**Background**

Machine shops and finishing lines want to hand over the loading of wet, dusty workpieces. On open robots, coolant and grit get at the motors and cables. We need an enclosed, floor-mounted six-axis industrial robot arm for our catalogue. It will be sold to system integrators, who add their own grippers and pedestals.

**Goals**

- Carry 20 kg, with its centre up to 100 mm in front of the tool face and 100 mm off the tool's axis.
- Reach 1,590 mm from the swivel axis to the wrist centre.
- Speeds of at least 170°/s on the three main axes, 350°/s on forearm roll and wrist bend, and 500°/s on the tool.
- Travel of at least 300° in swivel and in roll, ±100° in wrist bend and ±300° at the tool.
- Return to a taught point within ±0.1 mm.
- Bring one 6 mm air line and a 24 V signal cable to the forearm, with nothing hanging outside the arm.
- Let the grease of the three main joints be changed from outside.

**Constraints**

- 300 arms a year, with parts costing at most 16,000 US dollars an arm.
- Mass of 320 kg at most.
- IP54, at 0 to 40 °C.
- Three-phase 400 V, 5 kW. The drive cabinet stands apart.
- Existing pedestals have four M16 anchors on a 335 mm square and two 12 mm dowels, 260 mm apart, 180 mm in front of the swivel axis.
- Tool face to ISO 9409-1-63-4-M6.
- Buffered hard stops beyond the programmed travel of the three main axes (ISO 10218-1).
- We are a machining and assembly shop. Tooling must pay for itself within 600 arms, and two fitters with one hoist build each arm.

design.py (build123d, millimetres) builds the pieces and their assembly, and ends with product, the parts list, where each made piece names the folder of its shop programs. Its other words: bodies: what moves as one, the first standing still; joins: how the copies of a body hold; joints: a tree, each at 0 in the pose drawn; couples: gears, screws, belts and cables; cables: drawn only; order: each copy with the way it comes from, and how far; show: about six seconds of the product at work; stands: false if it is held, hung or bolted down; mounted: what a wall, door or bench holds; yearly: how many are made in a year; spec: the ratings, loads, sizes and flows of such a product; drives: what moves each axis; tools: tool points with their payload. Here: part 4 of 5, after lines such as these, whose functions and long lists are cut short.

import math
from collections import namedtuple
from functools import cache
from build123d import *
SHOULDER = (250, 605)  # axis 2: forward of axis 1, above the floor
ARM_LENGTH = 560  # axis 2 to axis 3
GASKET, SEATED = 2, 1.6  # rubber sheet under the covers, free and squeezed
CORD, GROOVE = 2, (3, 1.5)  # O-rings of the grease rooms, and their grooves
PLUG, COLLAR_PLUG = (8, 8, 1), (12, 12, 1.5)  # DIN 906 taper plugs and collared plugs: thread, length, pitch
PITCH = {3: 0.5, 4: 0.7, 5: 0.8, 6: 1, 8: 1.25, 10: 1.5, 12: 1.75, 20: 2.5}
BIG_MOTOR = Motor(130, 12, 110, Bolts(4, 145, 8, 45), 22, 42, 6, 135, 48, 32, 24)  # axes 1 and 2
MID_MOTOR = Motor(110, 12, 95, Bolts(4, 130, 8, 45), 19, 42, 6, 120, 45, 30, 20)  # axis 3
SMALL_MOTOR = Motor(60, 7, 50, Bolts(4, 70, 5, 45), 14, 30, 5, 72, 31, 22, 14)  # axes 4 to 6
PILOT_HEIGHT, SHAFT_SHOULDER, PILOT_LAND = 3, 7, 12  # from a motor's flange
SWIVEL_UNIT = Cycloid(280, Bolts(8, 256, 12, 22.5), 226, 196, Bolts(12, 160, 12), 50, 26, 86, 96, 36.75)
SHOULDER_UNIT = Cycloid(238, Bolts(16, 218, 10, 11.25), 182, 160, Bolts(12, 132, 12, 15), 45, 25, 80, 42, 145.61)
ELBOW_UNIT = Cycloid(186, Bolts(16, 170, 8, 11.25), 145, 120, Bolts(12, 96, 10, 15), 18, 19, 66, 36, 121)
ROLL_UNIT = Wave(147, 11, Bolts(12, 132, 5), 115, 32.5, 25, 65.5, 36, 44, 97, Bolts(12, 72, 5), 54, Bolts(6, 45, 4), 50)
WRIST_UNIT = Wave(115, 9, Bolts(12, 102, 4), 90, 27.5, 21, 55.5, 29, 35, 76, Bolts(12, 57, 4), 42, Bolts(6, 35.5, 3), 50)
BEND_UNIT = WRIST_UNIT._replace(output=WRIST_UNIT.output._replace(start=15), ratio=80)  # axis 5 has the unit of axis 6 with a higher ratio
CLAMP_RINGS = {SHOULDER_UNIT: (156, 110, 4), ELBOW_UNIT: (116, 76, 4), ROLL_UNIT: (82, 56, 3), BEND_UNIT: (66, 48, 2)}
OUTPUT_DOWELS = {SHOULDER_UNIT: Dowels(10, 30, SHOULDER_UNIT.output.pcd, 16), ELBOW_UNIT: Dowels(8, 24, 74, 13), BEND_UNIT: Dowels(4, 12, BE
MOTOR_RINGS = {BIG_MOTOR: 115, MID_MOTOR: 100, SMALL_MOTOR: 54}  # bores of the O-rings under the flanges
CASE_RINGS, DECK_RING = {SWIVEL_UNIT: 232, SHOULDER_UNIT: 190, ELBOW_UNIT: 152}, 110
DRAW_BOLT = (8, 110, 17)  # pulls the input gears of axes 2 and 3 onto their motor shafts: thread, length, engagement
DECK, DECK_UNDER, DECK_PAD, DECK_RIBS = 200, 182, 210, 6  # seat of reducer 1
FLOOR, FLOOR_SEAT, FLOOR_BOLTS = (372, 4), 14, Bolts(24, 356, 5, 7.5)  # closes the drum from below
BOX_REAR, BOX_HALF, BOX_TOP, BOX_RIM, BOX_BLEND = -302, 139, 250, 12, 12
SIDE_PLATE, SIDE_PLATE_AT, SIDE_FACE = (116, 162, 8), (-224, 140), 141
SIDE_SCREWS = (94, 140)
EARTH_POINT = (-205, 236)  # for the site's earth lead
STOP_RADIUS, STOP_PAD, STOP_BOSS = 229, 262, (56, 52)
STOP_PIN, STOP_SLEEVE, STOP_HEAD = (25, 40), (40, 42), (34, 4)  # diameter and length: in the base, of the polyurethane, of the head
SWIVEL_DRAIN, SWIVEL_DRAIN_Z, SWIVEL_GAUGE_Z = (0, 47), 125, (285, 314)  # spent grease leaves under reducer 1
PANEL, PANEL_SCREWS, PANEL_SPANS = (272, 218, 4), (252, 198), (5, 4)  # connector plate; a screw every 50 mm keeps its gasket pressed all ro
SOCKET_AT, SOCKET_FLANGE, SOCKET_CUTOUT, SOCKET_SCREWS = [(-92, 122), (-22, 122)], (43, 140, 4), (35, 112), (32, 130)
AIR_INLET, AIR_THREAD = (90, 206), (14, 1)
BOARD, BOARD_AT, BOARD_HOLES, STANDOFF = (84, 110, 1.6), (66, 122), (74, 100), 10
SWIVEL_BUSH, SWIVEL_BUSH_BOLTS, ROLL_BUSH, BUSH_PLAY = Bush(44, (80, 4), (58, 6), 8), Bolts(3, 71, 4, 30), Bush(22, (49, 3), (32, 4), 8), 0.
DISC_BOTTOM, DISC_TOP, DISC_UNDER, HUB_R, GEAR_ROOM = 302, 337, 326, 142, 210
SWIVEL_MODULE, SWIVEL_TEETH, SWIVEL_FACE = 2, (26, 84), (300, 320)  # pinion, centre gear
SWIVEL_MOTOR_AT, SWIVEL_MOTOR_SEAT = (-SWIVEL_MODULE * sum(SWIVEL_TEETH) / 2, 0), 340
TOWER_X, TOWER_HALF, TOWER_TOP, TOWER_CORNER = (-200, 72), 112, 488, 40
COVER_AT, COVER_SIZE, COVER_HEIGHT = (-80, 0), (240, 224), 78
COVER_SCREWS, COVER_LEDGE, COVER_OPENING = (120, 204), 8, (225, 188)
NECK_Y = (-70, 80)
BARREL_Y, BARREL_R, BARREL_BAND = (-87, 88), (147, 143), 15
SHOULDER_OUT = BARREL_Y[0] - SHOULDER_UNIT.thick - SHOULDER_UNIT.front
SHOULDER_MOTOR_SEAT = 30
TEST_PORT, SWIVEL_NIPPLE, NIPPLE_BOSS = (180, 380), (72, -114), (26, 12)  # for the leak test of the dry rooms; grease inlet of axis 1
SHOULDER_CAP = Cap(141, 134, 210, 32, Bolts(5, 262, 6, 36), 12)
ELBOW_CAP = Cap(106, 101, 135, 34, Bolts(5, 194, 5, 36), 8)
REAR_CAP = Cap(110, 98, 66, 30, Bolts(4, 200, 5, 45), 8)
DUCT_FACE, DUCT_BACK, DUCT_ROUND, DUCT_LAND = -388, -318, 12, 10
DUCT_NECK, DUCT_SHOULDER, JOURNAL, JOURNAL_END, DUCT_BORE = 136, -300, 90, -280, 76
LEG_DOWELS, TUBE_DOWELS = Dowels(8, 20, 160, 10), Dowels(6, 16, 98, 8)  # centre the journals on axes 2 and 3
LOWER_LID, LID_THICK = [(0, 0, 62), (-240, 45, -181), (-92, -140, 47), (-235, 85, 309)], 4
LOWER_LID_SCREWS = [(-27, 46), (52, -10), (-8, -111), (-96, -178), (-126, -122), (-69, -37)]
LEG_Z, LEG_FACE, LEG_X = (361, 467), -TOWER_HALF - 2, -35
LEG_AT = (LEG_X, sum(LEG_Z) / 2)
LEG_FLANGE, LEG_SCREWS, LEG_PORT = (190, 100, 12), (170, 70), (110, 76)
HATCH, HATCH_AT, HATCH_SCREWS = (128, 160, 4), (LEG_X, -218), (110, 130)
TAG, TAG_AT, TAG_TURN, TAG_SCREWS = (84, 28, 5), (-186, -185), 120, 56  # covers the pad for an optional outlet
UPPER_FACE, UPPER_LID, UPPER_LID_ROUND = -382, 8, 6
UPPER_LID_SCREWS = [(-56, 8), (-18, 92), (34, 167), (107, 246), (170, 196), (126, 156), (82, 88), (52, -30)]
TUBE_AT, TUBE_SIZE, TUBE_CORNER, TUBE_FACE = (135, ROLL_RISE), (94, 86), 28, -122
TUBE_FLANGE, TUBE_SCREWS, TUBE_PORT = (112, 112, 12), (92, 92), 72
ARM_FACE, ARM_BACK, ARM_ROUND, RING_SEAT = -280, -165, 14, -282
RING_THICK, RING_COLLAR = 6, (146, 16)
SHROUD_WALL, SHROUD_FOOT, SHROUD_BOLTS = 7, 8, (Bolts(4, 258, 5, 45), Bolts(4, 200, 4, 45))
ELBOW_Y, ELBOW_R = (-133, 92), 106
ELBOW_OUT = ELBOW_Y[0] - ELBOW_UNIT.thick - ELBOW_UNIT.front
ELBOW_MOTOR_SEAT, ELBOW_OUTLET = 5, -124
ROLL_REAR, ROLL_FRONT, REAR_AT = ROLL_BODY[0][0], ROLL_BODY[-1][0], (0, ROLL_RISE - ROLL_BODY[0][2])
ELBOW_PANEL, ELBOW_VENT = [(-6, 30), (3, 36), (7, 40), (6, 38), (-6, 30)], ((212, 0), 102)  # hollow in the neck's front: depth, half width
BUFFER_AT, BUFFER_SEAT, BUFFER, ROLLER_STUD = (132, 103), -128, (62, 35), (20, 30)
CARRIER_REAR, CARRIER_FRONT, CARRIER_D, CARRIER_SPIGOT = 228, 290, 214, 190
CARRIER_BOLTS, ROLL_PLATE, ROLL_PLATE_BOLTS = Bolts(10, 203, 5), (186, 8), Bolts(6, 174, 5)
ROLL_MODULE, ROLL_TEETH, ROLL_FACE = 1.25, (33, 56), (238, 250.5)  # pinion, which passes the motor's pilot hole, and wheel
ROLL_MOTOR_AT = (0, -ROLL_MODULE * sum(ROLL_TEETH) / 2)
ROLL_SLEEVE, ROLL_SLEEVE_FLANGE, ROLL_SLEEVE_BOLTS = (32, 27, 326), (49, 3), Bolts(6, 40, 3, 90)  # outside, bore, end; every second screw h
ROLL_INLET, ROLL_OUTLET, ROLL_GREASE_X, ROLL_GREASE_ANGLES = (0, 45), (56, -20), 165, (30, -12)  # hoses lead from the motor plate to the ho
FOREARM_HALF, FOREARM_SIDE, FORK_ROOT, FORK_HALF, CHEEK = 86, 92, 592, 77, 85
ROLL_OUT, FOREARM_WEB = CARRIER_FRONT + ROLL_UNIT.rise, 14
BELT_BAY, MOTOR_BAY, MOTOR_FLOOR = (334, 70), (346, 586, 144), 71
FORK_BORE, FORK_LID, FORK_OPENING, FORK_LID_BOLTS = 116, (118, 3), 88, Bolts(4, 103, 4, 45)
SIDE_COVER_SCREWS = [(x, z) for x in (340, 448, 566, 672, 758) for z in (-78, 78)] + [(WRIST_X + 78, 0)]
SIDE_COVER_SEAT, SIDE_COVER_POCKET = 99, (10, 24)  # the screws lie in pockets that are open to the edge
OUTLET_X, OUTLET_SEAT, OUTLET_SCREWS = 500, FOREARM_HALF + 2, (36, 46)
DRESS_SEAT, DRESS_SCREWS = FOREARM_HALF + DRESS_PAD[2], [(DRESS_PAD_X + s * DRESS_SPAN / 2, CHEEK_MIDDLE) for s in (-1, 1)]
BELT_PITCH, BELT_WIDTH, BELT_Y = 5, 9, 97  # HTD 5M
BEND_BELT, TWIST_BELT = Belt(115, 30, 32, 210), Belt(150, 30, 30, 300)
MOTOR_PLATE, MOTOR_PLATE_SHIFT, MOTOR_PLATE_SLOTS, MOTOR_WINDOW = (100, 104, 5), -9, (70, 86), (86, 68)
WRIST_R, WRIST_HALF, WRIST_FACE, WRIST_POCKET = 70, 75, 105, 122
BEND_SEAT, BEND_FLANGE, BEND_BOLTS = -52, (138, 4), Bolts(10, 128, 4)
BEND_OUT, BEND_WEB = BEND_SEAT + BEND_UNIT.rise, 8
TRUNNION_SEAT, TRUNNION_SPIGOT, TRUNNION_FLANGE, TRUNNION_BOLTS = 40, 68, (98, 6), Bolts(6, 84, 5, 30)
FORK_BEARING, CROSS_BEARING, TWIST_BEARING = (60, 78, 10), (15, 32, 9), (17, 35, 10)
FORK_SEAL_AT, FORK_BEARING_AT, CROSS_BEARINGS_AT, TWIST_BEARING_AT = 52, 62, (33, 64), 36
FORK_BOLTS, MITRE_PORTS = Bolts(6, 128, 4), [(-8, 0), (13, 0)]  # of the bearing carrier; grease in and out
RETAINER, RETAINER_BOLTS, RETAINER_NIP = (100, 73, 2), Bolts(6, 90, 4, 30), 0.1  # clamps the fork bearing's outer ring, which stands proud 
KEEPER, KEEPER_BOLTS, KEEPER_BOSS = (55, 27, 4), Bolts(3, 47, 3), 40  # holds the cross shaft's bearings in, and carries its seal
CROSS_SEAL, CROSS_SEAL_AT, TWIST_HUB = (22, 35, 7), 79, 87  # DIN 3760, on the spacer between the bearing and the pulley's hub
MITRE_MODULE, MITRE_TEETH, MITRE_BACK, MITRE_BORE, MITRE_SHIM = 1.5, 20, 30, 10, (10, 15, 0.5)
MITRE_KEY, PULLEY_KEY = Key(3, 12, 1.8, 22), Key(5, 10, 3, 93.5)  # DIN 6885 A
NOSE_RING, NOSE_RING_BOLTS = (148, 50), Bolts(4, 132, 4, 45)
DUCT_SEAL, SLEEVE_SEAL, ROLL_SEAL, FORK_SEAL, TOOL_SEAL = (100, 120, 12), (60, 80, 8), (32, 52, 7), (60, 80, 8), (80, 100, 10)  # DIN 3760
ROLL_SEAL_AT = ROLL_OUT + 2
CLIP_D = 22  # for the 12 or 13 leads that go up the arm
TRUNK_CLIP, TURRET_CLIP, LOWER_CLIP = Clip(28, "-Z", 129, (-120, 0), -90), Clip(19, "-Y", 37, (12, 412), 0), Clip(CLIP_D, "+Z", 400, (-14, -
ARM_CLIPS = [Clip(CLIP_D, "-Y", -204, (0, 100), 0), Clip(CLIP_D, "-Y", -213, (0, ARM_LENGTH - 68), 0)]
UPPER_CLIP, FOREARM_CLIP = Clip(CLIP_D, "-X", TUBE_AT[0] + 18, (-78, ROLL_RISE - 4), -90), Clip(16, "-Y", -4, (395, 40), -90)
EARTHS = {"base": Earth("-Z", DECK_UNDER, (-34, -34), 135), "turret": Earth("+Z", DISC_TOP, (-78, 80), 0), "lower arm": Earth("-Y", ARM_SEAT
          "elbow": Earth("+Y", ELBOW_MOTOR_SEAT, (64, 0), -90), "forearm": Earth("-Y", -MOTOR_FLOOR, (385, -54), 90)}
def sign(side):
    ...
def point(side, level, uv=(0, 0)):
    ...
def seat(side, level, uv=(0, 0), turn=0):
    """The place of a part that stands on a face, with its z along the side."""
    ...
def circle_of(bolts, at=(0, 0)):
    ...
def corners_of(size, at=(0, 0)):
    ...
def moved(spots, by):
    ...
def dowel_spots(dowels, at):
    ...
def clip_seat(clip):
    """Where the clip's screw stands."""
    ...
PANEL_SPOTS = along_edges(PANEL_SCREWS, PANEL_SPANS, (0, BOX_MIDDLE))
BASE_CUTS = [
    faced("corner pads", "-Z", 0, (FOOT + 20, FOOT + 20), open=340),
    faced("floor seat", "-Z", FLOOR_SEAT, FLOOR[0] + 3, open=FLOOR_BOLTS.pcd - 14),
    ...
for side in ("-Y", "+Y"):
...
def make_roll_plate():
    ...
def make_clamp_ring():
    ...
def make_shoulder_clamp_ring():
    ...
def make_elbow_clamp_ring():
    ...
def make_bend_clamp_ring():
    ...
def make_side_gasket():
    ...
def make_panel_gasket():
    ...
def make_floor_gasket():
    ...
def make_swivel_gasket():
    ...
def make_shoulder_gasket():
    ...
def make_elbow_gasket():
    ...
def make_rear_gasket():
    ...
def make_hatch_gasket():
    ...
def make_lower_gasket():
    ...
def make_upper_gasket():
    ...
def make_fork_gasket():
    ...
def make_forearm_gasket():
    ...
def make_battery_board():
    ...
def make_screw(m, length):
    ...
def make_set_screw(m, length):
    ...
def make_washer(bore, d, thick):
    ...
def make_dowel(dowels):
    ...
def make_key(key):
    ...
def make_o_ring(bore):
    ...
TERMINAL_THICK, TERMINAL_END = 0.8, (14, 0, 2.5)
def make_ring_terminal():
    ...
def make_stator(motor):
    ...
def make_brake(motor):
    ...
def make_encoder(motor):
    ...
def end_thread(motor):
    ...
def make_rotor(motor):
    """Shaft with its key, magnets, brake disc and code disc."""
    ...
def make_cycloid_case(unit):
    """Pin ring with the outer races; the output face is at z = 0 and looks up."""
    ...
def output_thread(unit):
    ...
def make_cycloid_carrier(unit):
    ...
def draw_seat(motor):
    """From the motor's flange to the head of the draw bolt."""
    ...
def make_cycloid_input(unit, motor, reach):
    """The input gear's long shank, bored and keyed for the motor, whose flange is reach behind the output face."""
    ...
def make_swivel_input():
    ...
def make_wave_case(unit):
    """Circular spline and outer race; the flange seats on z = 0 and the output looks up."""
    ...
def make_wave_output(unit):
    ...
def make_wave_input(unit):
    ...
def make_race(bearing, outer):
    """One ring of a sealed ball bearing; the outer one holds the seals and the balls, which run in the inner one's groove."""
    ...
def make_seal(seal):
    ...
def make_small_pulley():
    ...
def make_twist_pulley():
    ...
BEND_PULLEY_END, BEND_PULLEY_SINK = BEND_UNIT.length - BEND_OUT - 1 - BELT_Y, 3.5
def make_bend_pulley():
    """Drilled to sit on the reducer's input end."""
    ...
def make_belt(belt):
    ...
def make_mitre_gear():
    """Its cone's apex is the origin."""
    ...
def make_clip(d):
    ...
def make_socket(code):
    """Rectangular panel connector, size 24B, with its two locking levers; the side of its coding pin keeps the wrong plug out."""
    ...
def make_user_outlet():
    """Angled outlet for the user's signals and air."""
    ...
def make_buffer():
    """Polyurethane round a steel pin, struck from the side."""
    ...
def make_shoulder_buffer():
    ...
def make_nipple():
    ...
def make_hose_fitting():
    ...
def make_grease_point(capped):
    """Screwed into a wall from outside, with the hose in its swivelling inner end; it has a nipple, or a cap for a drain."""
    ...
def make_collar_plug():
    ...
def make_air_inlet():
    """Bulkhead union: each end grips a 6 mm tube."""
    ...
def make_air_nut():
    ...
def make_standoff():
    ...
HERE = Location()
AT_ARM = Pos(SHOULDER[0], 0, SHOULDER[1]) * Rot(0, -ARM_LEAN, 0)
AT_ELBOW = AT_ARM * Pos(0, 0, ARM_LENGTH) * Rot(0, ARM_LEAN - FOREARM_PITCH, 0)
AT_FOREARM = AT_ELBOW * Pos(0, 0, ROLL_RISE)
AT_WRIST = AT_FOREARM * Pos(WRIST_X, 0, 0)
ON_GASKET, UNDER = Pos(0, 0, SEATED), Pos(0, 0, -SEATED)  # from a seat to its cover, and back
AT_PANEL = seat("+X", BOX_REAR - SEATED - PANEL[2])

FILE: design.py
AT_SOCKETS = [seat("-X", BOX_REAR - SEATED - PANEL[2], at) for at in SOCKET_AT]
AT_SIDE_PLATES = [seat(side, sign(side) * SIDE_FACE, SIDE_PLATE_AT) * ON_GASKET for side in ("-Y", "+Y")]
AT_BOARD = AT_PANEL * seat("+Z", PANEL[2] + STANDOFF, BOARD_AT)
AT_FLOOR, AT_TRUNK_CLIP = seat("-Z", FLOOR_SEAT) * ON_GASKET, clip_seat(TRUNK_CLIP)
AT_STOP = seat("+Z", STOP_PAD, (-STOP_RADIUS, 0))
AT_SWIVEL_UNIT, AT_CENTRE_GEAR = seat("-Z", DECK), seat("+Z", SWIVEL_FACE[0])
AT_SWIVEL_MOTOR = seat("-Z", SWIVEL_MOTOR_SEAT, SWIVEL_MOTOR_AT, 180)
AT_SWIVEL_ROTOR = AT_SWIVEL_MOTOR * Rot(0, 0, 180 / SWIVEL_TEETH[0])
AT_SWIVEL_COVER = seat("+Z", TOWER_TOP, COVER_AT) * ON_GASKET
AT_SHOULDER_UNIT, AT_SHOULDER_CARRIER = seat("-Y", SHOULDER_OUT, SHOULDER), AT_ARM * seat("-Y", SHOULDER_OUT)
AT_SHOULDER_MOTOR = seat("-Y", SHOULDER_MOTOR_SEAT, SHOULDER)
AT_SHOULDER_SHROUD, AT_SHOULDER_CAP = seat("-Y", BARREL_Y[0], SHOULDER), seat("+Y", BARREL_Y[1], SHOULDER) * ON_GASKET
AT_LOWER_LID, AT_HATCH = seat("-Y", DUCT_FACE, SHOULDER) * ON_GASKET, seat("+Z", LEG_Z[1] + 2, HATCH_AT) * ON_GASKET
AT_TAG = seat("-Y", DUCT_FACE, moved([TAG_AT], SHOULDER)[0], TAG_TURN)
AT_RINGS = [AT_ARM * seat("-Y", RING_SEAT, hub[0]) for hub in ARM_HUBS]
CLIPS, CLIP_BODIES = [LOWER_CLIP, *ARM_CLIPS, UPPER_CLIP, TURRET_CLIP, FOREARM_CLIP], ["turret", "lower arm", "lower arm", "elbow", "turret", "forearm"]
AT_CLIPS = [link * clip_seat(clip) for link, clip in zip((HERE, AT_ARM, AT_ARM, AT_ELBOW, HERE, AT_FOREARM), CLIPS)]
AT_TRACKS = [seat("+Y", DUCT_SHOULDER, SHOULDER), AT_ELBOW * seat("+Y", DUCT_SHOULDER)]
AT_ELBOW_UNIT, AT_ELBOW_CARRIER = AT_ELBOW * seat("-Y", ELBOW_OUT), AT_ARM * seat("-Y", ELBOW_OUT, (0, ARM_LENGTH))
AT_ELBOW_MOTOR = AT_ELBOW * seat("-Y", ELBOW_MOTOR_SEAT, turn=-90)
AT_ELBOW_SHROUD, AT_ELBOW_CAP = AT_ELBOW * seat("-Y", ELBOW_Y[0]), AT_ELBOW * seat("+Y", ELBOW_Y[1]) * ON_GASKET
AT_REAR_CAP, AT_BUFFER = AT_ELBOW * seat("-X", ROLL_REAR, REAR_AT, 180) * ON_GASKET, AT_ELBOW * seat("-Y", BUFFER_SEAT, BUFFER_AT)
AT_UPPER_LID = AT_ELBOW * seat("-Y", UPPER_FACE) * ON_GASKET
AT_ROLL_CARRIER, AT_ROLL_UNIT, AT_ROLL_PLATE = [AT_FOREARM * seat("+X", x) for x in (CARRIER_REAR, CARRIER_FRONT, ROLL_MOTOR_SEAT)]
AT_ROLL_WHEEL = AT_FOREARM * seat("-X", ROLL_FACE[1])
AT_ROLL_MOTOR = AT_FOREARM * seat("+X", ROLL_MOTOR_SEAT, ROLL_MOTOR_AT)
AT_ROLL_ROTOR = AT_ROLL_MOTOR * Rot(0, 0, 90 - 180 / ROLL_TEETH[0])
AT_FORK_LID, AT_OUTLET = AT_FOREARM * seat("+X", FORK_ROOT) * ON_GASKET, AT_FOREARM * seat("+Z", OUTLET_SEAT, (OUTLET_X, 0))
AT_WRIST_MOTORS = [AT_FOREARM * seat(side, sign(side) * MOTOR_FLOOR, (x, 0)) for side, x in MOTOR_SIDES]
AT_MOTOR_PULLEYS = [at * Pos(0, 0, BELT_Y - MOTOR_FLOOR) for at in AT_WRIST_MOTORS]
AT_SIDE_COVERS = [AT_FOREARM * seat(side, sign(side) * FOREARM_SIDE) * ON_GASKET for side in ("-Y", "+Y")]
AT_BEND_CARRIER, AT_BEARING_CARRIER = AT_WRIST * seat("+Y", -CARRIER_FACE), AT_WRIST * seat("-Y", CARRIER_FACE)
AT_BEND_UNIT, AT_BEND_PULLEY = AT_WRIST * seat("+Y", BEND_SEAT), AT_WRIST * seat("-Y", -BELT_Y)
AT_CROSS, AT_TWIST = AT_WRIST * seat("+Y", 0), AT_WRIST * seat("+X", 0)
AT_TWIST_INPUT = AT_TWIST * Rot(0, 0, 180 / MITRE_TEETH)
AT_TWIST_UNIT, AT_TOOL = AT_TWIST * Pos(0, 0, WRIST_FACE), AT_TWIST * Pos(0, 0, TWIST_OUT)
AT_NIPPLE = seat("+Z", DISC_TOP + NIPPLE_BOSS[1], SWIVEL_NIPPLE)
AT_FITTINGS = [seat("-Z", DECK_UNDER, SWIVEL_DRAIN), AT_SHOULDER_CARRIER, AT_ELBOW_CARRIER, *[AT_ROLL_PLATE * seat("-Z", 0, at) for at in (ROLL_INLET, ROLL_OUTLET)]]
AT_GREASE_INLETS, AT_GREASE_DRAINS = [AT_ARM * ARM_GREASE[0], AT_ARM * ARM_GREASE[1], AT_ELBOW * ROLL_GREASE[0]], [AT_SWIVEL_DRAIN, AT_ELBOW * ROLL_GREASE[1]]
AT_SWIVEL_SLEEVE, AT_ROLL_BUSH = Pos(0, 0, DECK_UNDER), AT_ROLL_PLATE * Pos(0, 0, -ROLL_SLEEVE_FLANGE[1])
AT_CLAMP_RING, AT_BEND_RING = AT_FOREARM * seat("+X", ROLL_OUT + FOREARM_WEB), AT_CROSS * Pos(0, 0, BEND_OUT + BEND_WEB)
AT_SHOULDER_CLAMP, AT_ELBOW_CLAMP = [AT_ARM * seat("-Y", heads, at) for at, *_, heads in ARM_HUBS]
AT_RETAINER = AT_CROSS * Pos(0, 0, FORK_BEARING_AT + FORK_BEARING[2])
AT_MITRES = [AT_CROSS, AT_TWIST_INPUT]
AT_MITRE_KEYS, AT_PULLEY_KEY = [at * seat("+Y", MITRE_SHAFT - MITRE_KEY.sunk, (0, MITRE_KEY.at)) for at in AT_MITRES], AT_CROSS * seat("+Y", PULLEY_SHAFT - PULLEY_KEY.sunk, (0, PULLEY_KEY.at))
AT_MITRE_WASHERS, AT_PULLEY_WASHER = [at * seat("-Z", MITRE_TOE) for at in AT_MITRES], AT_CROSS * Pos(0, 0, PULLEY_WELL)
AT_EARTHS = [link * seat(*earth) for link, earth in zip((HERE, HERE, AT_ARM, AT_ELBOW, AT_FOREARM), EARTHS.values())]
AT_SITE_EARTH = seat("-Y", 1 - BOX_HALF, EARTH_POINT)
END_WASHERS = {8: (8.4, 30, 1.5), 5: (5.3, 20, 1.2), 4: (4.3, 13, 1)}
WASHERS = {5: (5.3, 10, 1), 8: (8.4, 16, 1.6)}  # ISO 7089
PINION_ENDS = [at * Pos(0, 0, motor.out + 0.5) for at, motor in ((AT_SWIVEL_ROTOR, BIG_MOTOR), (AT_ROLL_ROTOR, SMALL_MOTOR))]


def on(place, level, spots, side="+Z"):
    return [place * seat(side, level, spot) for spot in spots]


def cut_named(cuts, name):
    return next(cut for cut in cuts if cut.name == name)


def in_groove(link, cuts, name):
    groove = cut_named(cuts, name)
    return link * seat(groove.side, groove.floor + sign(groove.side) * GROOVE[1] / 2, groove.at)


def in_ports(link, cuts, name, sunk=0):
    ports = cut_named(cuts, name)
    return on(link, ports.level - sign(ports.side) * sunk, ports.spots, ports.side)


def on_clamp_ring(place, unit):
    return on(place, CLAMP_RINGS[unit][2], circle_of(unit.output))


def on_washers(m, places):
    return [place * Pos(0, 0, WASHERS[m][2]) for place in places]


AT_PLUGS = [*in_ports(HERE, BASE_PORTS, "fixture holes"), *in_ports(HERE, TURRET_PORTS, "fixture holes"), *in_ports(HERE, TURRET_PORTS, "grease outlet of axis 2", 2.5),
            *in_ports(AT_ELBOW, ELBOW_PORTS, "grease outlet", 1), *in_ports(AT_WRIST, WRIST_CUTS, "grease ports", 0.5)]

AT_LEG_DOWELS, AT_TUBE_DOWELS = on(HERE, LEG_FACE + LEG_DOWELS.sunk, dowel_spots(LEG_DOWELS, LEG_AT), "-Y"), on(AT_ELBOW, TUBE_FACE + TUBE_DOWELS.sunk, dowel_spots(TUBE_DOWELS, TUBE_AT), "-Y")
AT_OUTPUT_DOWELS = {unit: on(face, -OUTPUT_DOWELS[unit].sunk, dowel_spots(OUTPUT_DOWELS[unit], (0, 0)))
                    for unit, face in ((SHOULDER_UNIT, AT_SHOULDER_CARRIER), (ELBOW_UNIT, AT_ELBOW_CARRIER), (BEND_UNIT, AT_BEND_UNIT * Pos(0, 0, BEND_UNIT.rise)))}
AT_PLATE_WASHERS = [p for at in AT_WRIST_MOTORS for p in on(at, MOTOR_PLATE[2], corners_of(MOTOR_PLATE_SLOTS, (MOTOR_PLATE_SHIFT, 0)))]

# Socket cap screws: thread, length, the body that they belong to (or one for each), their places.
# Those that go into aluminium or bear on it are tightened as class 8.8 (M4 2.8, M5 5.5, M8 23 N m); the others, and so those on the clamp rings,
# as class 12.9 (M4 4.5, M10 73, M12 128 N m). By friction alone the outputs of axes 2, 3 and 5 then hold 6500, 3280 and 320 N m.
# Those on a gasket are tightened until it is squeezed by a fifth, and those on a plastic bush to 0.5 N m.
SCREWS = {
    "Panel screw": (5, 12, "base", on(AT_PANEL, 0, PANEL_SPOTS, "-Z")),
    "Socket screw": (4, 8, "base", on(AT_PANEL, -SOCKET_FLANGE[2], SOCKET_SPOTS, "-Z")),
    "Board screw": (3, 6, "base", on(AT_BOARD, BOARD[2], corners_of(BOARD_HOLES))),
    "Side plate screw": (5, 16, "base", [p for at in AT_SIDE_PLATES for p in on(at, SIDE_PLATE[2], corners_of(SIDE_SCREWS))]),
    "Floor screw": (5, 12, "base", on(AT_FLOOR, FLOOR[1], circle_of(FLOOR_BOLTS))),
    "Trunk clip screw": (5, 8, "base", on(AT_TRUNK_CLIP, 2, [(0, 0)])),
    "Swivel carrier bolt": (12, 35, "base", on(HERE, DECK_UNDER, circle_of(SWIVEL_UNIT.output), "-Z")),
    "Swivel bush screw": (4, 12, "base", on(AT_SWIVEL_SLEEVE, -SWIVEL_BUSH.flange[1], circle_of(SWIVEL_BUSH_BOLTS), "-Z")),
    "Site earth screw": (8, 10, "base", on_washers(8, [AT_SITE_EARTH])),
    "Earth screw": (5, 8, list(EARTHS), [at * Pos(0, 0, TERMINAL_THICK) for at in AT_EARTHS]),
    "Swivel case bolt": (12, 45, "turret", on(AT_SWIVEL_UNIT, -SWIVEL_UNIT.front, circle_of(SWIVEL_UNIT.bolts))),
    "Centre gear screw": (6, 20, "swivel input", on(AT_CENTRE_GEAR, CENTRE_GEAR.face[1] - SWIVEL_WELL, circle_of(SWIVEL_INPUT))),
    "Swivel pinion screw": (8, 16, "swivel rotor", on(PINION_ENDS[0], END_WASHERS[8][2], [(0, 0)])),
    "Swivel motor screw": (8, 25, "turret", on(AT_SWIVEL_MOTOR, -BIG_MOTOR.plate, circle_of(BIG_MOTOR.bolts), "-Z")),
    "Swivel cover screw": (5, 16, "turret", on(AT_SWIVEL_COVER, COVER_LEDGE, corners_of(COVER_SCREWS))),
    "Shoulder case bolt": (10, 40, "turret", on(AT_SHOULDER_UNIT, -SHOULDER_UNIT.front, circle_of(SHOULDER_UNIT.bolts))),
    "Shoulder shroud screw": (5, 16, "turret", on(AT_SHOULDER_SHROUD, SHROUD_FOOT, circle_of(SHROUD_BOLTS[0]))),
    "Shoulder draw bolt": (*DRAW_BOLT[:2], "shoulder rotor", on(AT_SHOULDER_MOTOR, draw_seat(BIG_MOTOR), [(0, 0)])),
    "Shoulder motor screw": (8, 25, "turret", on(AT_SHOULDER_MOTOR, -BIG_MOTOR.plate, circle_of(BIG_MOTOR.bolts), "-Z")),
    "Shoulder cap screw": (6, 20, "turret", on(AT_SHOULDER_CAP, SHOULDER_CAP.ledge, circle_of(SHOULDER_CAP.bolts))),
    "Lower duct screw": (8, 25, "turret", on(HERE, LEG_FACE - LEG_FLANGE[2], corners_of(LEG_SCREWS, LEG_AT), "-Y")),
    "Lower lid screw": (5, 12, "turret", on(AT_LOWER_LID, LID_THICK, LOWER_LID_SCREWS)),
    "Hatch screw": (5, 12, "turret", on(AT_HATCH, HATCH[2], corners_of(HATCH_SCREWS))),
    "Blanking screw": (5, 12, "turret", on(HERE, DUCT_FACE - TAG[2], TAG_SPOTS, "-Y")),
    "Shoulder carrier bolt": (12, 50, "lower arm", on_clamp_ring(AT_SHOULDER_CLAMP, SHOULDER_UNIT)),
    "Elbow carrier bolt": (10, 45, "lower arm", on_clamp_ring(AT_ELBOW_CLAMP, ELBOW_UNIT)),
    "Clip screw": (5, 8, CLIP_BODIES, [at * Pos(0, 0, 2) for at in AT_CLIPS]),
    "Ring screw": (5, 16, "lower arm", [p for at, hub in zip(AT_RINGS, ARM_HUBS) for p in on(at, RING_THICK, circle_of(hub[1].bolts))]),
    "Elbow case bolt": (8, 35, "elbow", on(AT_ELBOW_UNIT, -ELBOW_UNIT.front, circle_of(ELBOW_UNIT.bolts))),
    "Elbow shroud screw": (4, 16, "elbow", on(AT_ELBOW_SHROUD, SHROUD_FOOT, circle_of(SHROUD_BOLTS[1]))),
    "Elbow draw bolt": (*DRAW_BOLT[:2], "elbow rotor", on(AT_ELBOW_MOTOR, draw_seat(MID_MOTOR), [(0, 0)])),
    "Elbow motor screw": (8, 30, "elbow", on(AT_ELBOW_MOTOR, -MID_MOTOR.plate, circle_of(MID_MOTOR.bolts), "-Z")),
    "Elbow cap screw": (5, 16, "elbow", on(AT_ELBOW_CAP, ELBOW_CAP.ledge, circle_of(ELBOW_CAP.bolts))),
    "Rear cap screw": (5, 16, "elbow", on(AT_REAR_CAP, REAR_CAP.ledge, circle_of(REAR_CAP.bolts))),
    "Upper duct screw": (6, 25, "elbow", on(AT_ELBOW, TUBE_FACE - TUBE_FLANGE[2], corners_of(TUBE_SCREWS, TUBE_AT), "-Y")),
    "Upper lid screw": (5, 16, "elbow", on(AT_UPPER_LID, UPPER_LID, UPPER_LID_SCREWS)),
    "Roll carrier screw": (5, 20, "elbow", on(AT_ROLL_CARRIER, CARRIER_LENGTH, circle_of(CARRIER_BOLTS))),
    "Roll case screw": (5, 20, "elbow", on(AT_ROLL_UNIT, ROLL_UNIT.thick, circle_of(ROLL_UNIT.bolts))),
    "Roll plate screw": (5, 16, "elbow", on(AT_ROLL_PLATE, 0, circle_of(ROLL_PLATE_BOLTS), "-Z")),
    "Roll sleeve screw": (3, 8, "elbow", on(AT_ROLL_BUSH, 0, ROLL_SLEEVE_SPOTS, "-Z")),
    "Roll bush screw": (3, 12, "elbow", on(AT_ROLL_BUSH, -ROLL_BUSH.flange[1], ROLL_BUSH_SPOTS, "-Z")),
    "Roll motor screw": (5, 14, "elbow", on(AT_ROLL_MOTOR, -SMALL_MOTOR.plate, circle_of(SMALL_MOTOR.bolts), "-Z")),
    "Roll wheel screw": (4, 12, "roll input", on(AT_ROLL_WHEEL, ROLL_WHEEL.face[1] - ROLL_WELL, circle_of(ROLL_UNIT.input))),
    "Roll pinion screw": (5, 12, "roll rotor", on(PINION_ENDS[1], END_WASHERS[5][2], [(0, 0)])),
    "Roll output screw": (5, 25, "forearm", on_clamp_ring(AT_CLAMP_RING, ROLL_UNIT)),
    "Fork lid screw": (4, 10, "forearm", on(AT_FORK_LID, FORK_LID[1], circle_of(FORK_LID_BOLTS))),
    "Outlet screw": (4, 10, "forearm", on(AT_OUTLET, 4, corners_of(OUTLET_SCREWS))),
    "Dress pack screw": (5, 8, "forearm", on(AT_FOREARM, DRESS_SEAT, DRESS_SCREWS)),
    "Bend motor screw": (5, 12, "forearm", on(AT_WRIST_MOTORS[0], -SMALL_MOTOR.plate, circle_of(SMALL_MOTOR.bolts), "-Z")),
    "Twist motor screw": (5, 12, "forearm", on(AT_WRIST_MOTORS[1], -SMALL_MOTOR.plate, circle_of(SMALL_MOTOR.bolts), "-Z")),
    "Motor plate screw": (5, 16, "forearm", on_washers(5, AT_PLATE_WASHERS)),
    "Side cover screw": (4, 16, "forearm", [p for at in AT_SIDE_COVERS for p in on(at, SIDE_COVER_SEAT - FOREARM_SIDE, SIDE_COVER_SCREWS)]),
    "Bearing carrier screw": (4, 12, "forearm", on(AT_BEARING_CARRIER, 0, circle_of(FORK_BOLTS), "-Z")),
    "Retainer screw": (4, 10, "forearm", on(AT_RETAINER, RETAINER[2], circle_of(RETAINER_BOLTS))),
    "Bend carrier screw": (4, 12, "forearm", on(AT_BEND_CARRIER, 0, circle_of(BEND_BOLTS), "-Z")),
    "Bend case screw": (4, 16, "forearm", on(AT_BEND_UNIT, BEND_UNIT.thick, circle_of(BEND_UNIT.bolts))),
    "Bend pulley screw": (3, 20, "bend input", on(AT_BEND_PULLEY, PULLEY_WIDTH / 2 - BEND_PULLEY_SINK, circle_of(BEND_UNIT.input))),
    "Bend output screw": (4, 16, "wrist", on_clamp_ring(AT_BEND_RING, BEND_UNIT)),
    "Trunnion screw": (5, 16, "wrist", on(AT_CROSS, TRUNNION_SHOULDER, circle_of(TRUNNION_BOLTS))),
    "Keeper screw": (3, 10, "wrist", on(AT_CROSS, KEEPER_FACE, circle_of(KEEPER_BOLTS))),
    "Twist case screw": (4, 20, "wrist", on(AT_TWIST_UNIT, WRIST_UNIT.thick, circle_of(WRIST_UNIT.bolts))),
    "Nose ring screw": (4, 50, "wrist", on(AT_TWIST_UNIT, NOSE_RING[1] - NOSE_SINK, circle_of(NOSE_RING_BOLTS))),
    "Twist shaft screw": (3, 10, "twist input", on(AT_TWIST_INPUT, TWIST_INPUT - TWIST_FLANGE, circle_of(WRIST_UNIT.input), "-Z")),
    "Mitre screw": (4, 10, ["cross shaft", "twist input"], [at * Pos(0, 0, END_WASHERS[4][2]) for at in AT_MITRE_WASHERS]),
    "Twist pulley screw": (5, 12, "cross shaft", on(AT_PULLEY_WASHER, END_WASHERS[5][2], [(0, 0)])),
    "Tool flange screw": (4, 30, "flange", on(AT_TOOL, TOOL_LENGTH - TOOL_SINK, TOOL_SCREWS)),
}
PULLEY_SET = (5, 8)
AT_PULLEY_SCREWS = [at * seat("+Y", SMALL_MOTOR.shaft / 2 + PULLEY_SET[1]) for at in AT_MOTOR_PULLEYS]

# One screw of each cover and duct has a toothed washer that bites through the paint and so bonds it to earth
CONTACT_WASHERS = {4: (4.3, 7.5, 0.5), 5: (5.3, 9, 0.6), 6: (6.4, 10, 0.7), 8: (8.4, 13, 0.8)}
BONDED = [("Panel screw", 1), ("Side plate screw", 1), ("Side plate screw", 5), ("Floor screw", 1), ("Swivel cover screw", 1), ("Shoulder cap screw", 1), ("Lower duct screw", 2), ("Lower lid screw", 1), ("Hatch screw", 1),
          ("Elbow cap screw", 1), ("Rear cap screw", 1), ("Upper duct screw", 2), ("Upper lid screw", 1), ("Fork lid screw", 1), ("Side cover screw", 1), ("Side cover screw", 12)]


def bonded_by(m):
    return [(name, k) for name, k in BONDED if SCREWS[name][0] == m]


def contact_washers(m):
    return [SCREWS[name][3][k - 1] * make_washer(*CONTACT_WASHERS[m]) for name, k in bonded_by(m)]


def screws(name):
    m, length, _, places = SCREWS[name]
    return [place * Pos(0, 0, CONTACT_WASHERS[m][2] if (name, k) in BONDED else 0) * make_screw(m, length) for k, place in enumerate(places, 1)]


if __name__ == "__main__":
    AT_SMALL_MOTORS = [AT_ROLL_MOTOR, *AT_WRIST_MOTORS]
    seal_track, side_plate, motor_plate, side_cover = make_seal_track(), make_side_plate(), make_motor_plate(), make_side_cover()
    side_gasket, forearm_gasket = make_side_gasket(), make_forearm_gasket()
    assembly = Compound(children=[
        HERE * make_base(),  # Base-1
        *[at * make_set_screw(*PLUG[:2]) for at in AT_PLUGS],  # Taper plug
        *[at * make_ring_terminal() for at in AT_EARTHS],  # Earth terminal
        AT_SITE_EARTH * make_washer(*WASHERS[8]),  # Site earth washer-1
        in_groove(HERE, BASE_CUTS, "groove under the carrier") * make_o_ring(DECK_RING),  # Deck O-ring-1
        *[at * side_plate for at in AT_SIDE_PLATES],  # Side plate
        *[at * UNDER * side_gasket for at in AT_SIDE_PLATES],  # Side gasket
        AT_FLOOR * make_floor_plate(),  # Floor plate-1
        AT_FLOOR * UNDER * make_floor_gasket(),  # Floor gasket-1
        AT_TRUNK_CLIP * make_clip(TRUNK_CLIP.d),  # Trunk clip-1
        AT_PANEL * make_connector_plate(),  # Connector plate-1
        seat("+X", BOX_REAR - GASKET) * make_panel_gasket(),  # Panel gasket-1
        AT_SOCKETS[0] * make_socket(1),  # Power socket-1
        AT_SOCKETS[1] * make_socket(-1),  # Signal socket-1
        AT_PANEL * seat("-Z", 0, AIR_INLET) * make_air_inlet(),  # Air inlet-1
        AT_PANEL * seat("+Z", PANEL[2], AIR_INLET) * make_air_nut(),  # Air inlet nut-1
        *[at * make_standoff() for at in on(AT_PANEL, PANEL[2], corners_of(BOARD_HOLES, BOARD_AT))],  # Standoff
        AT_BOARD * make_battery_board(),  # Battery board-1
        AT_STOP * make_stop_pin(),  # Stop pin-1
        AT_STOP * make_washer(STOP_PIN[0], *STOP_SLEEVE),  # Stop sleeve-1
        AT_SWIVEL_SLEEVE * make_swivel_sleeve(),  # Swivel sleeve-1
        AT_SWIVEL_SLEEVE * make_swivel_bush(),  # Swivel sleeve bush-1
        HERE * make_turret(),  # Turret-1
        AT_SWIVEL_UNIT * make_cycloid_case(SWIVEL_UNIT),  # Swivel reducer case-1
        in_groove(HERE, TURRET_CUTS, "groove for reducer 1") * make_o_ring(CASE_RINGS[SWIVEL_UNIT]),  # Swivel O-ring-1
        AT_SWIVEL_UNIT * make_cycloid_carrier(SWIVEL_UNIT),  # Swivel reducer carrier-1
        AT_SWIVEL_UNIT * make_swivel_input(),  # Swivel reducer input-1
        AT_CENTRE_GEAR * make_centre_gear(),  # Centre gear-1
        seat("+Z", DISC_UNDER - 1) * make_seal(SLEEVE_SEAL),  # Sleeve seal-1
        *[at * make_stator(BIG_MOTOR) for at in (AT_SWIVEL_MOTOR, AT_SHOULDER_MOTOR)],  # Large motor stator
        *[at * make_brake(BIG_MOTOR) for at in (AT_SWIVEL_MOTOR, AT_SHOULDER_MOTOR)],  # Large motor brake
        *[at * make_encoder(BIG_MOTOR) for at in (AT_SWIVEL_MOTOR, AT_SHOULDER_MOTOR)],  # Large motor encoder
        *[at * make_rotor(BIG_MOTOR) for at in (AT_SWIVEL_ROTOR, AT_SHOULDER_MOTOR)],  # Large motor rotor
        *[in_groove(HERE, TURRET_CUTS, f"groove for motor {k}") * make_o_ring(MOTOR_RINGS[BIG_MOTOR]) for k in (1, 2)],  # Large motor O-ring
        AT_SWIVEL_ROTOR * Pos(0, 0, SHAFT_SHOULDER) * make_swivel_pinion(),  # Swivel pinion-1
        PINION_ENDS[0] * make_washer(*END_WASHERS[8]),  # Swivel pinion washer-1
        AT_SWIVEL_COVER * make_swivel_cover(),  # Swivel motor cover-1
        AT_SWIVEL_COVER * UNDER * make_swivel_gasket(),  # Swivel cover gasket-1
        seat("-Y", NECK_Y[0], TEST_PORT) * make_collar_plug(),  # Test plug-1
        AT_NIPPLE * make_nipple(),  # Grease nipple-1
        *[at * make_hose_fitting() for at in AT_FITTINGS],  # Hose fitting
        *[at * make_grease_point(False) for at in AT_GREASE_INLETS],  # Grease inlet
        *[at * make_grease_point(True) for at in AT_GREASE_DRAINS],  # Grease drain
        AT_SHOULDER_UNIT * make_cycloid_case(SHOULDER_UNIT),  # Shoulder reducer case-1
        in_groove(HERE, TURRET_CUTS, "groove for reducer 2") * make_o_ring(CASE_RINGS[SHOULDER_UNIT]),  # Shoulder O-ring-1
        AT_SHOULDER_CARRIER * make_cycloid_carrier(SHOULDER_UNIT),  # Shoulder reducer carrier-1
        AT_SHOULDER_UNIT * make_cycloid_input(SHOULDER_UNIT, BIG_MOTOR, SHOULDER_MOTOR_SEAT - SHOULDER_OUT),  # Shoulder reducer input-1
        AT_SHOULDER_SHROUD * make_shoulder_shroud(),  # Shoulder shroud-1
        *[at * make_shoulder_buffer() for at in AT_BUFFERS],  # Shoulder buffer
        AT_SHOULDER_CAP * make_shoulder_cap(),  # Shoulder motor cap-1
        AT_SHOULDER_CAP * UNDER * make_shoulder_gasket(),  # Shoulder cap gasket-1
        HERE * make_lower_duct(),  # Lower duct-1
        *[at * make_dowel(LEG_DOWELS) for at in AT_LEG_DOWELS],  # Lower duct dowel
        *[at * seal_track for at in AT_TRACKS],  # Seal track
        AT_LOWER_LID * make_lower_lid(),  # Lower duct lid-1
        AT_LOWER_LID * UNDER * make_lower_gasket(),  # Lower lid gasket-1
        AT_HATCH * make_hatch(),  # Duct hatch-1
        AT_HATCH * UNDER * make_hatch_gasket(),  # Hatch gasket-1
        AT_TAG * make_blanking_plate(),  # Blanking plate-1
        *[at * make_clip(CLIP_D) for at in AT_CLIPS[:4]],  # Cable clip
        AT_CLIPS[4] * make_clip(TURRET_CLIP.d),  # Turret clip-1
        AT_CLIPS[5] * make_clip(FOREARM_CLIP.d),  # Forearm clip-1
        AT_ARM * make_lower_arm(),  # Lower arm-1

        AT_SHOULDER_CLAMP * make_shoulder_clamp_ring(),  # Shoulder clamp ring-1
        *[at * make_dowel(OUTPUT_DOWELS[SHOULDER_UNIT]) for at in AT_OUTPUT_DOWELS[SHOULDER_UNIT]],  # Shoulder output dowel
        AT_ELBOW_CLAMP * make_elbow_clamp_ring(),  # Elbow clamp ring-1
        *[at * make_dowel(OUTPUT_DOWELS[ELBOW_UNIT]) for at in AT_OUTPUT_DOWELS[ELBOW_UNIT]],  # Elbow output dowel
        AT_RINGS[0] * make_shoulder_ring(),  # Shoulder hub ring-1
        AT_RINGS[1] * make_elbow_ring(),  # Elbow hub ring-1
        *[at * seat("-Z", RING_COLLAR[1]) * make_seal(DUCT_SEAL) for at in AT_RINGS],  # Duct seal
        AT_ELBOW * make_elbow_housing(),  # Elbow housing-1
        AT_ELBOW_UNIT * make_cycloid_case(ELBOW_UNIT),  # Elbow reducer case-1
        in_groove(AT_ELBOW, ELBOW_CUTS, "groove for reducer 3") * make_o_ring(CASE_RINGS[ELBOW_UNIT]),  # Elbow O-ring-1
        AT_ELBOW_CARRIER * make_cycloid_carrier(ELBOW_UNIT),  # Elbow reducer carrier-1
        AT_ELBOW_UNIT * Rot(0, 0, -90) * make_cycloid_input(ELBOW_UNIT, MID_MOTOR, ELBOW_MOTOR_SEAT - ELBOW_OUT),  # Elbow reducer input-1
        AT_ELBOW_SHROUD * make_elbow_shroud(),  # Elbow shroud-1
        AT_ELBOW_MOTOR * make_stator(MID_MOTOR),  # Elbow motor stator-1
        AT_ELBOW_MOTOR * make_brake(MID_MOTOR),  # Elbow motor brake-1
        AT_ELBOW_MOTOR * make_encoder(MID_MOTOR),  # Elbow motor encoder-1
        AT_ELBOW_MOTOR * make_rotor(MID_MOTOR),  # Elbow motor rotor-1
        in_groove(AT_ELBOW, ELBOW_CUTS, "groove for motor 3") * make_o_ring(MOTOR_RINGS[MID_MOTOR]),  # Elbow motor O-ring-1
        AT_ELBOW_CAP * make_elbow_cap(),  # Elbow motor cap-1
        AT_ELBOW_CAP * UNDER * make_elbow_gasket(),  # Elbow cap gasket-1
        AT_REAR_CAP * make_rear_cap(),  # Elbow rear cap-1
        AT_REAR_CAP * UNDER * make_rear_gasket(),  # Rear cap gasket-1
        AT_BUFFER * make_buffer(),  # Elbow buffer-1
        AT_ELBOW * seat("-Z", ELBOW_VENT[1], ELBOW_VENT[0]) * make_collar_plug(),  # Breather-1
        AT_ELBOW * make_upper_duct(),  # Upper duct-1
        *[at * make_dowel(TUBE_DOWELS) for at in AT_TUBE_DOWELS],  # Upper duct dowel
        AT_UPPER_LID * make_upper_lid(),  # Upper duct lid-1
        AT_UPPER_LID * UNDER * make_upper_gasket(),  # Upper lid gasket-1
        AT_ROLL_CARRIER * make_roll_carrier(),  # Roll carrier-1
        AT_ROLL_UNIT * make_wave_case(ROLL_UNIT),  # Roll reducer case-1
        AT_ROLL_UNIT * make_wave_output(ROLL_UNIT),  # Roll reducer output-1
        AT_ROLL_UNIT * make_wave_input(ROLL_UNIT),  # Roll reducer input-1
        AT_ROLL_WHEEL * make_roll_wheel(),  # Roll wheel-1
        AT_ROLL_PLATE * make_roll_plate(),  # Roll motor plate-1
        AT_ROLL_PLATE * make_roll_sleeve(),  # Roll sleeve-1
        AT_ROLL_BUSH * make_roll_bush(),  # Roll sleeve bush-1
        in_groove(AT_ROLL_PLATE, ROLL_PLATE_SHAPE.cuts, "groove for motor 4") * make_o_ring(MOTOR_RINGS[SMALL_MOTOR]),  # Roll motor O-ring-1
        *[at * make_stator(SMALL_MOTOR) for at in AT_SMALL_MOTORS],  # Small motor stator
        *[at * make_brake(SMALL_MOTOR) for at in AT_SMALL_MOTORS],  # Small motor brake
        *[at * make_encoder(SMALL_MOTOR) for at in AT_SMALL_MOTORS],  # Small motor encoder
        *[at * make_rotor(SMALL_MOTOR) for at in (AT_ROLL_ROTOR, *AT_WRIST_MOTORS)],  # Small motor rotor
        AT_ROLL_ROTOR * Pos(0, 0, SHAFT_SHOULDER) * make_roll_pinion(),  # Roll pinion-1
        PINION_ENDS[1] * make_washer(*END_WASHERS[5]),  # Roll pinion washer-1
        AT_FOREARM * make_forearm(),  # Forearm-1
        AT_CLAMP_RING * make_clamp_ring(),  # Clamp ring-1
        AT_FOREARM * seat("+X", ROLL_SEAL_AT) * make_seal(ROLL_SEAL),  # Roll seal-1
        AT_FORK_LID * make_fork_lid(),  # Fork lid-1
        AT_FORK_LID * UNDER * make_fork_gasket(),  # Fork lid gasket-1
        AT_OUTLET * make_user_outlet(),  # User outlet-1
        *[at * side_cover for at in AT_SIDE_COVERS],  # Forearm cover
        *[at * UNDER * forearm_gasket for at in AT_SIDE_COVERS],  # Forearm gasket
        *[at * motor_plate for at in AT_WRIST_MOTORS],  # Motor plate
        *[at * make_washer(*WASHERS[5]) for at in AT_PLATE_WASHERS],  # Motor plate washer
        *[at * make_small_pulley() for at in AT_MOTOR_PULLEYS],  # Small pulley
        AT_CROSS * Pos(0, 0, BELT_Y) * make_twist_pulley(),  # Twist pulley-1
        AT_PULLEY_KEY * make_key(PULLEY_KEY),  # Twist pulley key-1
        AT_PULLEY_WASHER * make_washer(*END_WASHERS[5]),  # Twist pulley washer-1
        *[at * make_set_screw(*PULLEY_SET) for at in AT_PULLEY_SCREWS],  # Pulley set screw
        AT_BEND_PULLEY * make_bend_pulley(),  # Bend pulley-1
        AT_BEND_PULLEY * make_belt(BEND_BELT),  # Bend belt-1
        AT_CROSS * Pos(0, 0, BELT_Y) * make_belt(TWIST_BELT),  # Twist belt-1
        AT_BEND_CARRIER * make_bend_carrier(),  # Bend carrier-1
        AT_BEND_UNIT * make_wave_case(BEND_UNIT),  # Bend reducer case-1
        AT_BEND_UNIT * make_wave_output(BEND_UNIT),  # Bend reducer output-1
        AT_BEND_UNIT * make_wave_input(BEND_UNIT),  # Bend reducer input-1
        AT_BEND_RING * make_bend_clamp_ring(),  # Bend clamp ring-1
        *[at * make_dowel(OUTPUT_DOWELS[BEND_UNIT]) for at in AT_OUTPUT_DOWELS[BEND_UNIT]],  # Bend output dowel
        AT_TWIST_UNIT * make_wave_case(WRIST_UNIT),  # Wrist reducer case-1
        AT_TWIST_UNIT * make_wave_output(WRIST_UNIT),  # Wrist reducer output-1
        AT_TWIST_INPUT * Pos(0, 0, WRIST_FACE) * make_wave_input(WRIST_UNIT),  # Wrist reducer input-1
        AT_WRIST * make_wrist_body(),  # Wrist body-1
        AT_CROSS * make_trunnion(),  # Trunnion-1
        AT_BEARING_CARRIER * make_bearing_carrier(),  # Bearing carrier-1
        AT_CROSS * Pos(0, 0, FORK_SEAL_AT) * make_seal(FORK_SEAL),  # Fork seal-1
        AT_CROSS * Pos(0, 0, FORK_BEARING_AT) * make_race(FORK_BEARING, True),  # Fork bearing outer-1
        AT_CROSS * Pos(0, 0, FORK_BEARING_AT) * make_race(FORK_BEARING, False),  # Fork bearing inner-1
        AT_RETAINER * make_bearing_retainer(),  # Bearing retainer-1
        AT_CROSS * make_cross_shaft(),  # Cross shaft-1
        *[AT_CROSS * Pos(0, 0, y) * make_race(CROSS_BEARING, True) for y in CROSS_BEARINGS_AT],  # Cross bearing outer
        *[AT_CROSS * Pos(0, 0, y) * make_race(CROSS_BEARING, False) for y in CROSS_BEARINGS_AT],  # Cross bearing inner
        AT_CROSS * make_bearing_keeper(),  # Bearing keeper-1
        AT_CROSS * Pos(0, 0, CROSS_SEAL_AT) * make_seal(CROSS_SEAL),  # Cross shaft seal-1
        AT_CROSS * make_pulley_spacer(),  # Pulley spacer-1
        *[at * make_mitre_gear() for at in AT_MITRES],  # Mitre gear
        *[at * make_key(MITRE_KEY) for at in AT_MITRE_KEYS],  # Mitre key
        *[at * Pos(0, 0, MITRE_BACK) * make_washer(*MITRE_SHIM) for at in AT_MITRES],  # Mitre shim
        *[at * make_washer(*END_WASHERS[4]) for at in AT_MITRE_WASHERS],  # Mitre washer
        AT_TWIST_INPUT * make_twist_shaft(),  # Twist shaft-1
        AT_TWIST * Pos(0, 0, TWIST_BEARING_AT) * make_race(TWIST_BEARING, True),  # Twist bearing outer-1
        AT_TWIST * Pos(0, 0, TWIST_BEARING_AT) * make_race(TWIST_BEARING, False),  # Twist bearing inner-1
        AT_TWIST_UNIT * make_nose_ring(),  # Nose ring-1
        AT_TWIST_UNIT * seat("-Z", NOSE_SEAL_AT + TOOL_SEAL[2]) * make_seal(TOOL_SEAL),  # Flange seal-1
        AT_TOOL * make_tool_flange(),  # Tool flange-1
        *contact_washers(4),  # M4 contact washer
        *contact_washers(5),  # M5 contact washer
        *contact_washers(6),  # M6 contact washer
        *contact_washers(8),  # M8 contact washer
        *screws("Panel screw"),  # Panel screw
        *screws("Socket screw"),  # Socket screw
        *screws("Board screw"),  # Board screw
        *screws("Side plate screw"),  # Side plate screw
        *screws("Floor screw"),  # Floor screw
        *screws("Trunk clip screw"),  # Trunk clip screw
        *screws("Swivel carrier bolt"),  # Swivel carrier bolt
        *screws("Swivel bush screw"),  # Swivel bush screw
        *screws("Site earth screw"),  # Site earth screw
        *screws("Earth screw"),  # Earth screw
        *screws("Swivel case bolt"),  # Swivel case bolt
        *screws("Centre gear screw"),  # Centre gear screw
        *screws("Swivel pinion screw"),  # Swivel pinion screw
        *screws("Swivel motor screw"),  # Swivel motor screw
        *screws("Swivel cover screw"),  # Swivel cover screw
        *screws("Shoulder case bolt"),  # Shoulder case bolt
        *screws("Shoulder shroud screw"),  # Shoulder shroud screw
        *screws("Shoulder draw bolt"),  # Shoulder draw bolt
        *screws("Shoulder motor screw"),  # Shoulder motor screw
        *screws("Shoulder cap screw"),  # Shoulder cap screw
        *screws("Lower duct screw"),  # Lower duct screw
        *screws("Lower lid screw"),  # Lower lid screw
        *screws("Hatch screw"),  # Hatch screw
        *screws("Blanking screw"),  # Blanking screw
        *screws("Shoulder carrier bolt"),  # Shoulder carrier bolt
        *screws("Elbow carrier bolt"),  # Elbow carrier bolt
        *screws("Clip screw"),  # Clip screw
        *screws("Ring screw"),  # Ring screw
        *screws("Elbow case bolt"),  # Elbow case bolt
        *screws("Elbow shroud screw"),  # Elbow shroud screw
        *screws("Elbow draw bolt"),  # Elbow draw bolt
        *screws("Elbow motor screw"),  # Elbow motor screw
        *screws("Elbow cap screw"),  # Elbow cap screw
        *screws("Rear cap screw"),  # Rear cap screw
        *screws("Upper duct screw"),  # Upper duct screw
        *screws("Upper lid screw"),  # Upper lid screw
        *screws("Roll carrier screw"),  # Roll carrier screw
        *screws("Roll case screw"),  # Roll case screw
        *screws("Roll plate screw"),  # Roll plate screw
        *screws("Roll sleeve screw"),  # Roll sleeve screw
        *screws("Roll bush screw"),  # Roll bush screw
        *screws("Roll motor screw"),  # Roll motor screw
        *screws("Roll wheel screw"),  # Roll wheel screw
        *screws("Roll pinion screw"),  # Roll pinion screw
        *screws("Roll output screw"),  # Roll output screw
        *screws("Fork lid screw"),  # Fork lid screw
        *screws("Outlet screw"),  # Outlet screw
        *screws("Dress pack screw"),  # Dress pack screw
        *screws("Bend motor screw"),  # Bend motor screw
        *screws("Twist motor screw"),  # Twist motor screw
        *screws("Motor plate screw"),  # Motor plate screw
        *screws("Side cover screw"),  # Side cover screw
        *screws("Bearing carrier screw"),  # Bearing carrier screw
        *screws("Retainer screw"),  # Retainer screw
        *screws("Bend carrier screw"),  # Bend carrier screw
        *screws("Bend case screw"),  # Bend case screw
        *screws("Bend pulley screw"),  # Bend pulley screw
        *screws("Bend output screw"),  # Bend output screw
        *screws("Trunnion screw"),  # Trunnion screw
        *screws("Keeper screw"),  # Keeper screw
        *screws("Twist case screw"),  # Twist case screw
        *screws("Nose ring screw"),  # Nose ring screw
        *screws("Twist shaft screw"),  # Twist shaft screw
        *screws("Mitre screw"),  # Mitre screw
        *screws("Twist pulley screw"),  # Twist pulley screw
        *screws("Tool flange screw"),  # Tool flange screw
    ])


# ---- The product
def where(place, *local):
    return [round(v, 3) for v in (place * Pos(*(local or (0, 0, 0)))).position]


def way(place, *local):
    return [round(v, 6) for v in (place * Pos(*(local or (0, 0, 1)))).position - place.position]


def copies(name, *numbers):
    return [f"{name}-{k}" for k in numbers or range(1, len(SCREWS[name][3]) + 1 if name in SCREWS else 2)]


def named(*names):
    return [name if name[-1].isdigit() or name[0] == "@" else f"{name}-1" for name in names]


def motor_case(kind, k=1):
    return [f"{kind} motor {part}-{k}" for part in ("stator", "brake", "encoder")]


def mitre_of(k):
    return [f"Mitre {part}-{k}" for part in ("shim", "key", "gear", "washer")]


def contact_washer(name, k):
    m = SCREWS[name][0]
    return f"M{m} contact washer-{bonded_by(m).index((name, k)) + 1}"


def made(name, material, finish, **more):
    return {name: {"folder": name.lower().replace(" ", "_"), "material": material, "finish": finish, **more}}


def bought(name, what, material, finish, grams, *threads, **more):
    return {name: {"bought": what, "material": material, "finish": finish, "grams": grams, **({"threads": [t for group in threads for t in group]} if threads else {}), **more}}


def thread(side, level, spots, m, depth, male=False, pitch=0):
    return [{"male": male, "d": m, "pitch": pitch or PITCH[m], "from": list(point(side, level, s)), "to": list(point(side, level - sign(side) * depth, s))} for s in spots]


def shank(m, length, pitch=0):
    return thread("+Z", 0, [(0, 0)], m, length, True, pitch)


def motor_pieces(kind, motor, what, grams):
    return {**bought(f"{kind} motor stator", what, "aluminium", "black paint", 0.55 * grams), **bought(f"{kind} motor brake", what, "steel", "dark grey paint", 0.17 * grams),
            **bought(f"{kind} motor encoder", what, "aluminium", "#a82a22 paint", 0.05 * grams),
            **bought(f"{kind} motor rotor", what, "steel", "bright steel", 0.23 * grams, thread("+Z", motor.out, [(0, 0)], end_thread(motor), 2.5 * end_thread(motor)))}


def cycloid_pieces(kind, unit, what, grams, carrier_threads, *input_threads):
    return {**bought(f"{kind} reducer case", what, "alloy steel", "grey steel", grams[0]),
            **bought(f"{kind} reducer carrier", what, "alloy steel", "bright steel", grams[1], thread("+Z", 0, circle_of(unit.output), unit.output.m, output_thread(unit)), carrier_threads),
            **bought(f"{kind} reducer input", what, "alloy steel", "blackened steel", grams[2], *input_threads)}


def wave_pieces(kind, unit, what, grams):
    return {**bought(f"{kind} reducer case", what, "alloy steel", "grey steel", grams[0]),
            **bought(f"{kind} reducer output", what, "bearing steel", "bright steel", grams[1], thread("+Z", unit.rise, circle_of(unit.output), unit.output.m, output_thread(unit))),
            **bought(f"{kind} reducer input", what, "alloy steel", "bright steel", grams[2], thread("-Z", unit.rise + 1 - unit.length, circle_of(unit.input), unit.input.m, 6))}


WHITE, CASTING, IRON, BAR, SHEET, RUBBER = "white paint", "aluminium A356", "ductile iron", "aluminium 6061-T6", "aluminium 5052-H32", "rubber NBR"
STEEL, TUBE_STEEL, GEAR_STEEL, SHAFT_STEEL = "mild steel S235", "structural steel S355", "case-hardening steel 16MnCr5", "alloy steel 42CrMo4"
TRACK_STEEL, HARD_PLATE, ACETAL = "stainless steel 420", "wear steel 450 HB", "acetal (POM)"
GREASE_PORT = thread("+Z", 0, [(0, 0)], 6, 10)
MOTOR_KIT = "with shaft seal, thermal protector, 24 V holding brake and multi-turn absolute encoder"
# The screws that the weather reaches are stainless A2-70; those in the drives are class 12.9.
STAINLESS = [f"{kind} screw" for kind in ("Panel", "Socket", "Side plate", "Floor", "Site earth", "Earth", "Swivel cover", "Shoulder cap", "Lower duct", "Lower lid", "Hatch", "Blanking", "Ring", "Elbow cap", "Rear cap",
                                         "Upper duct", "Upper lid", "Fork lid", "Outlet", "Dress pack", "Side cover", "Nose ring")]
pieces = {}
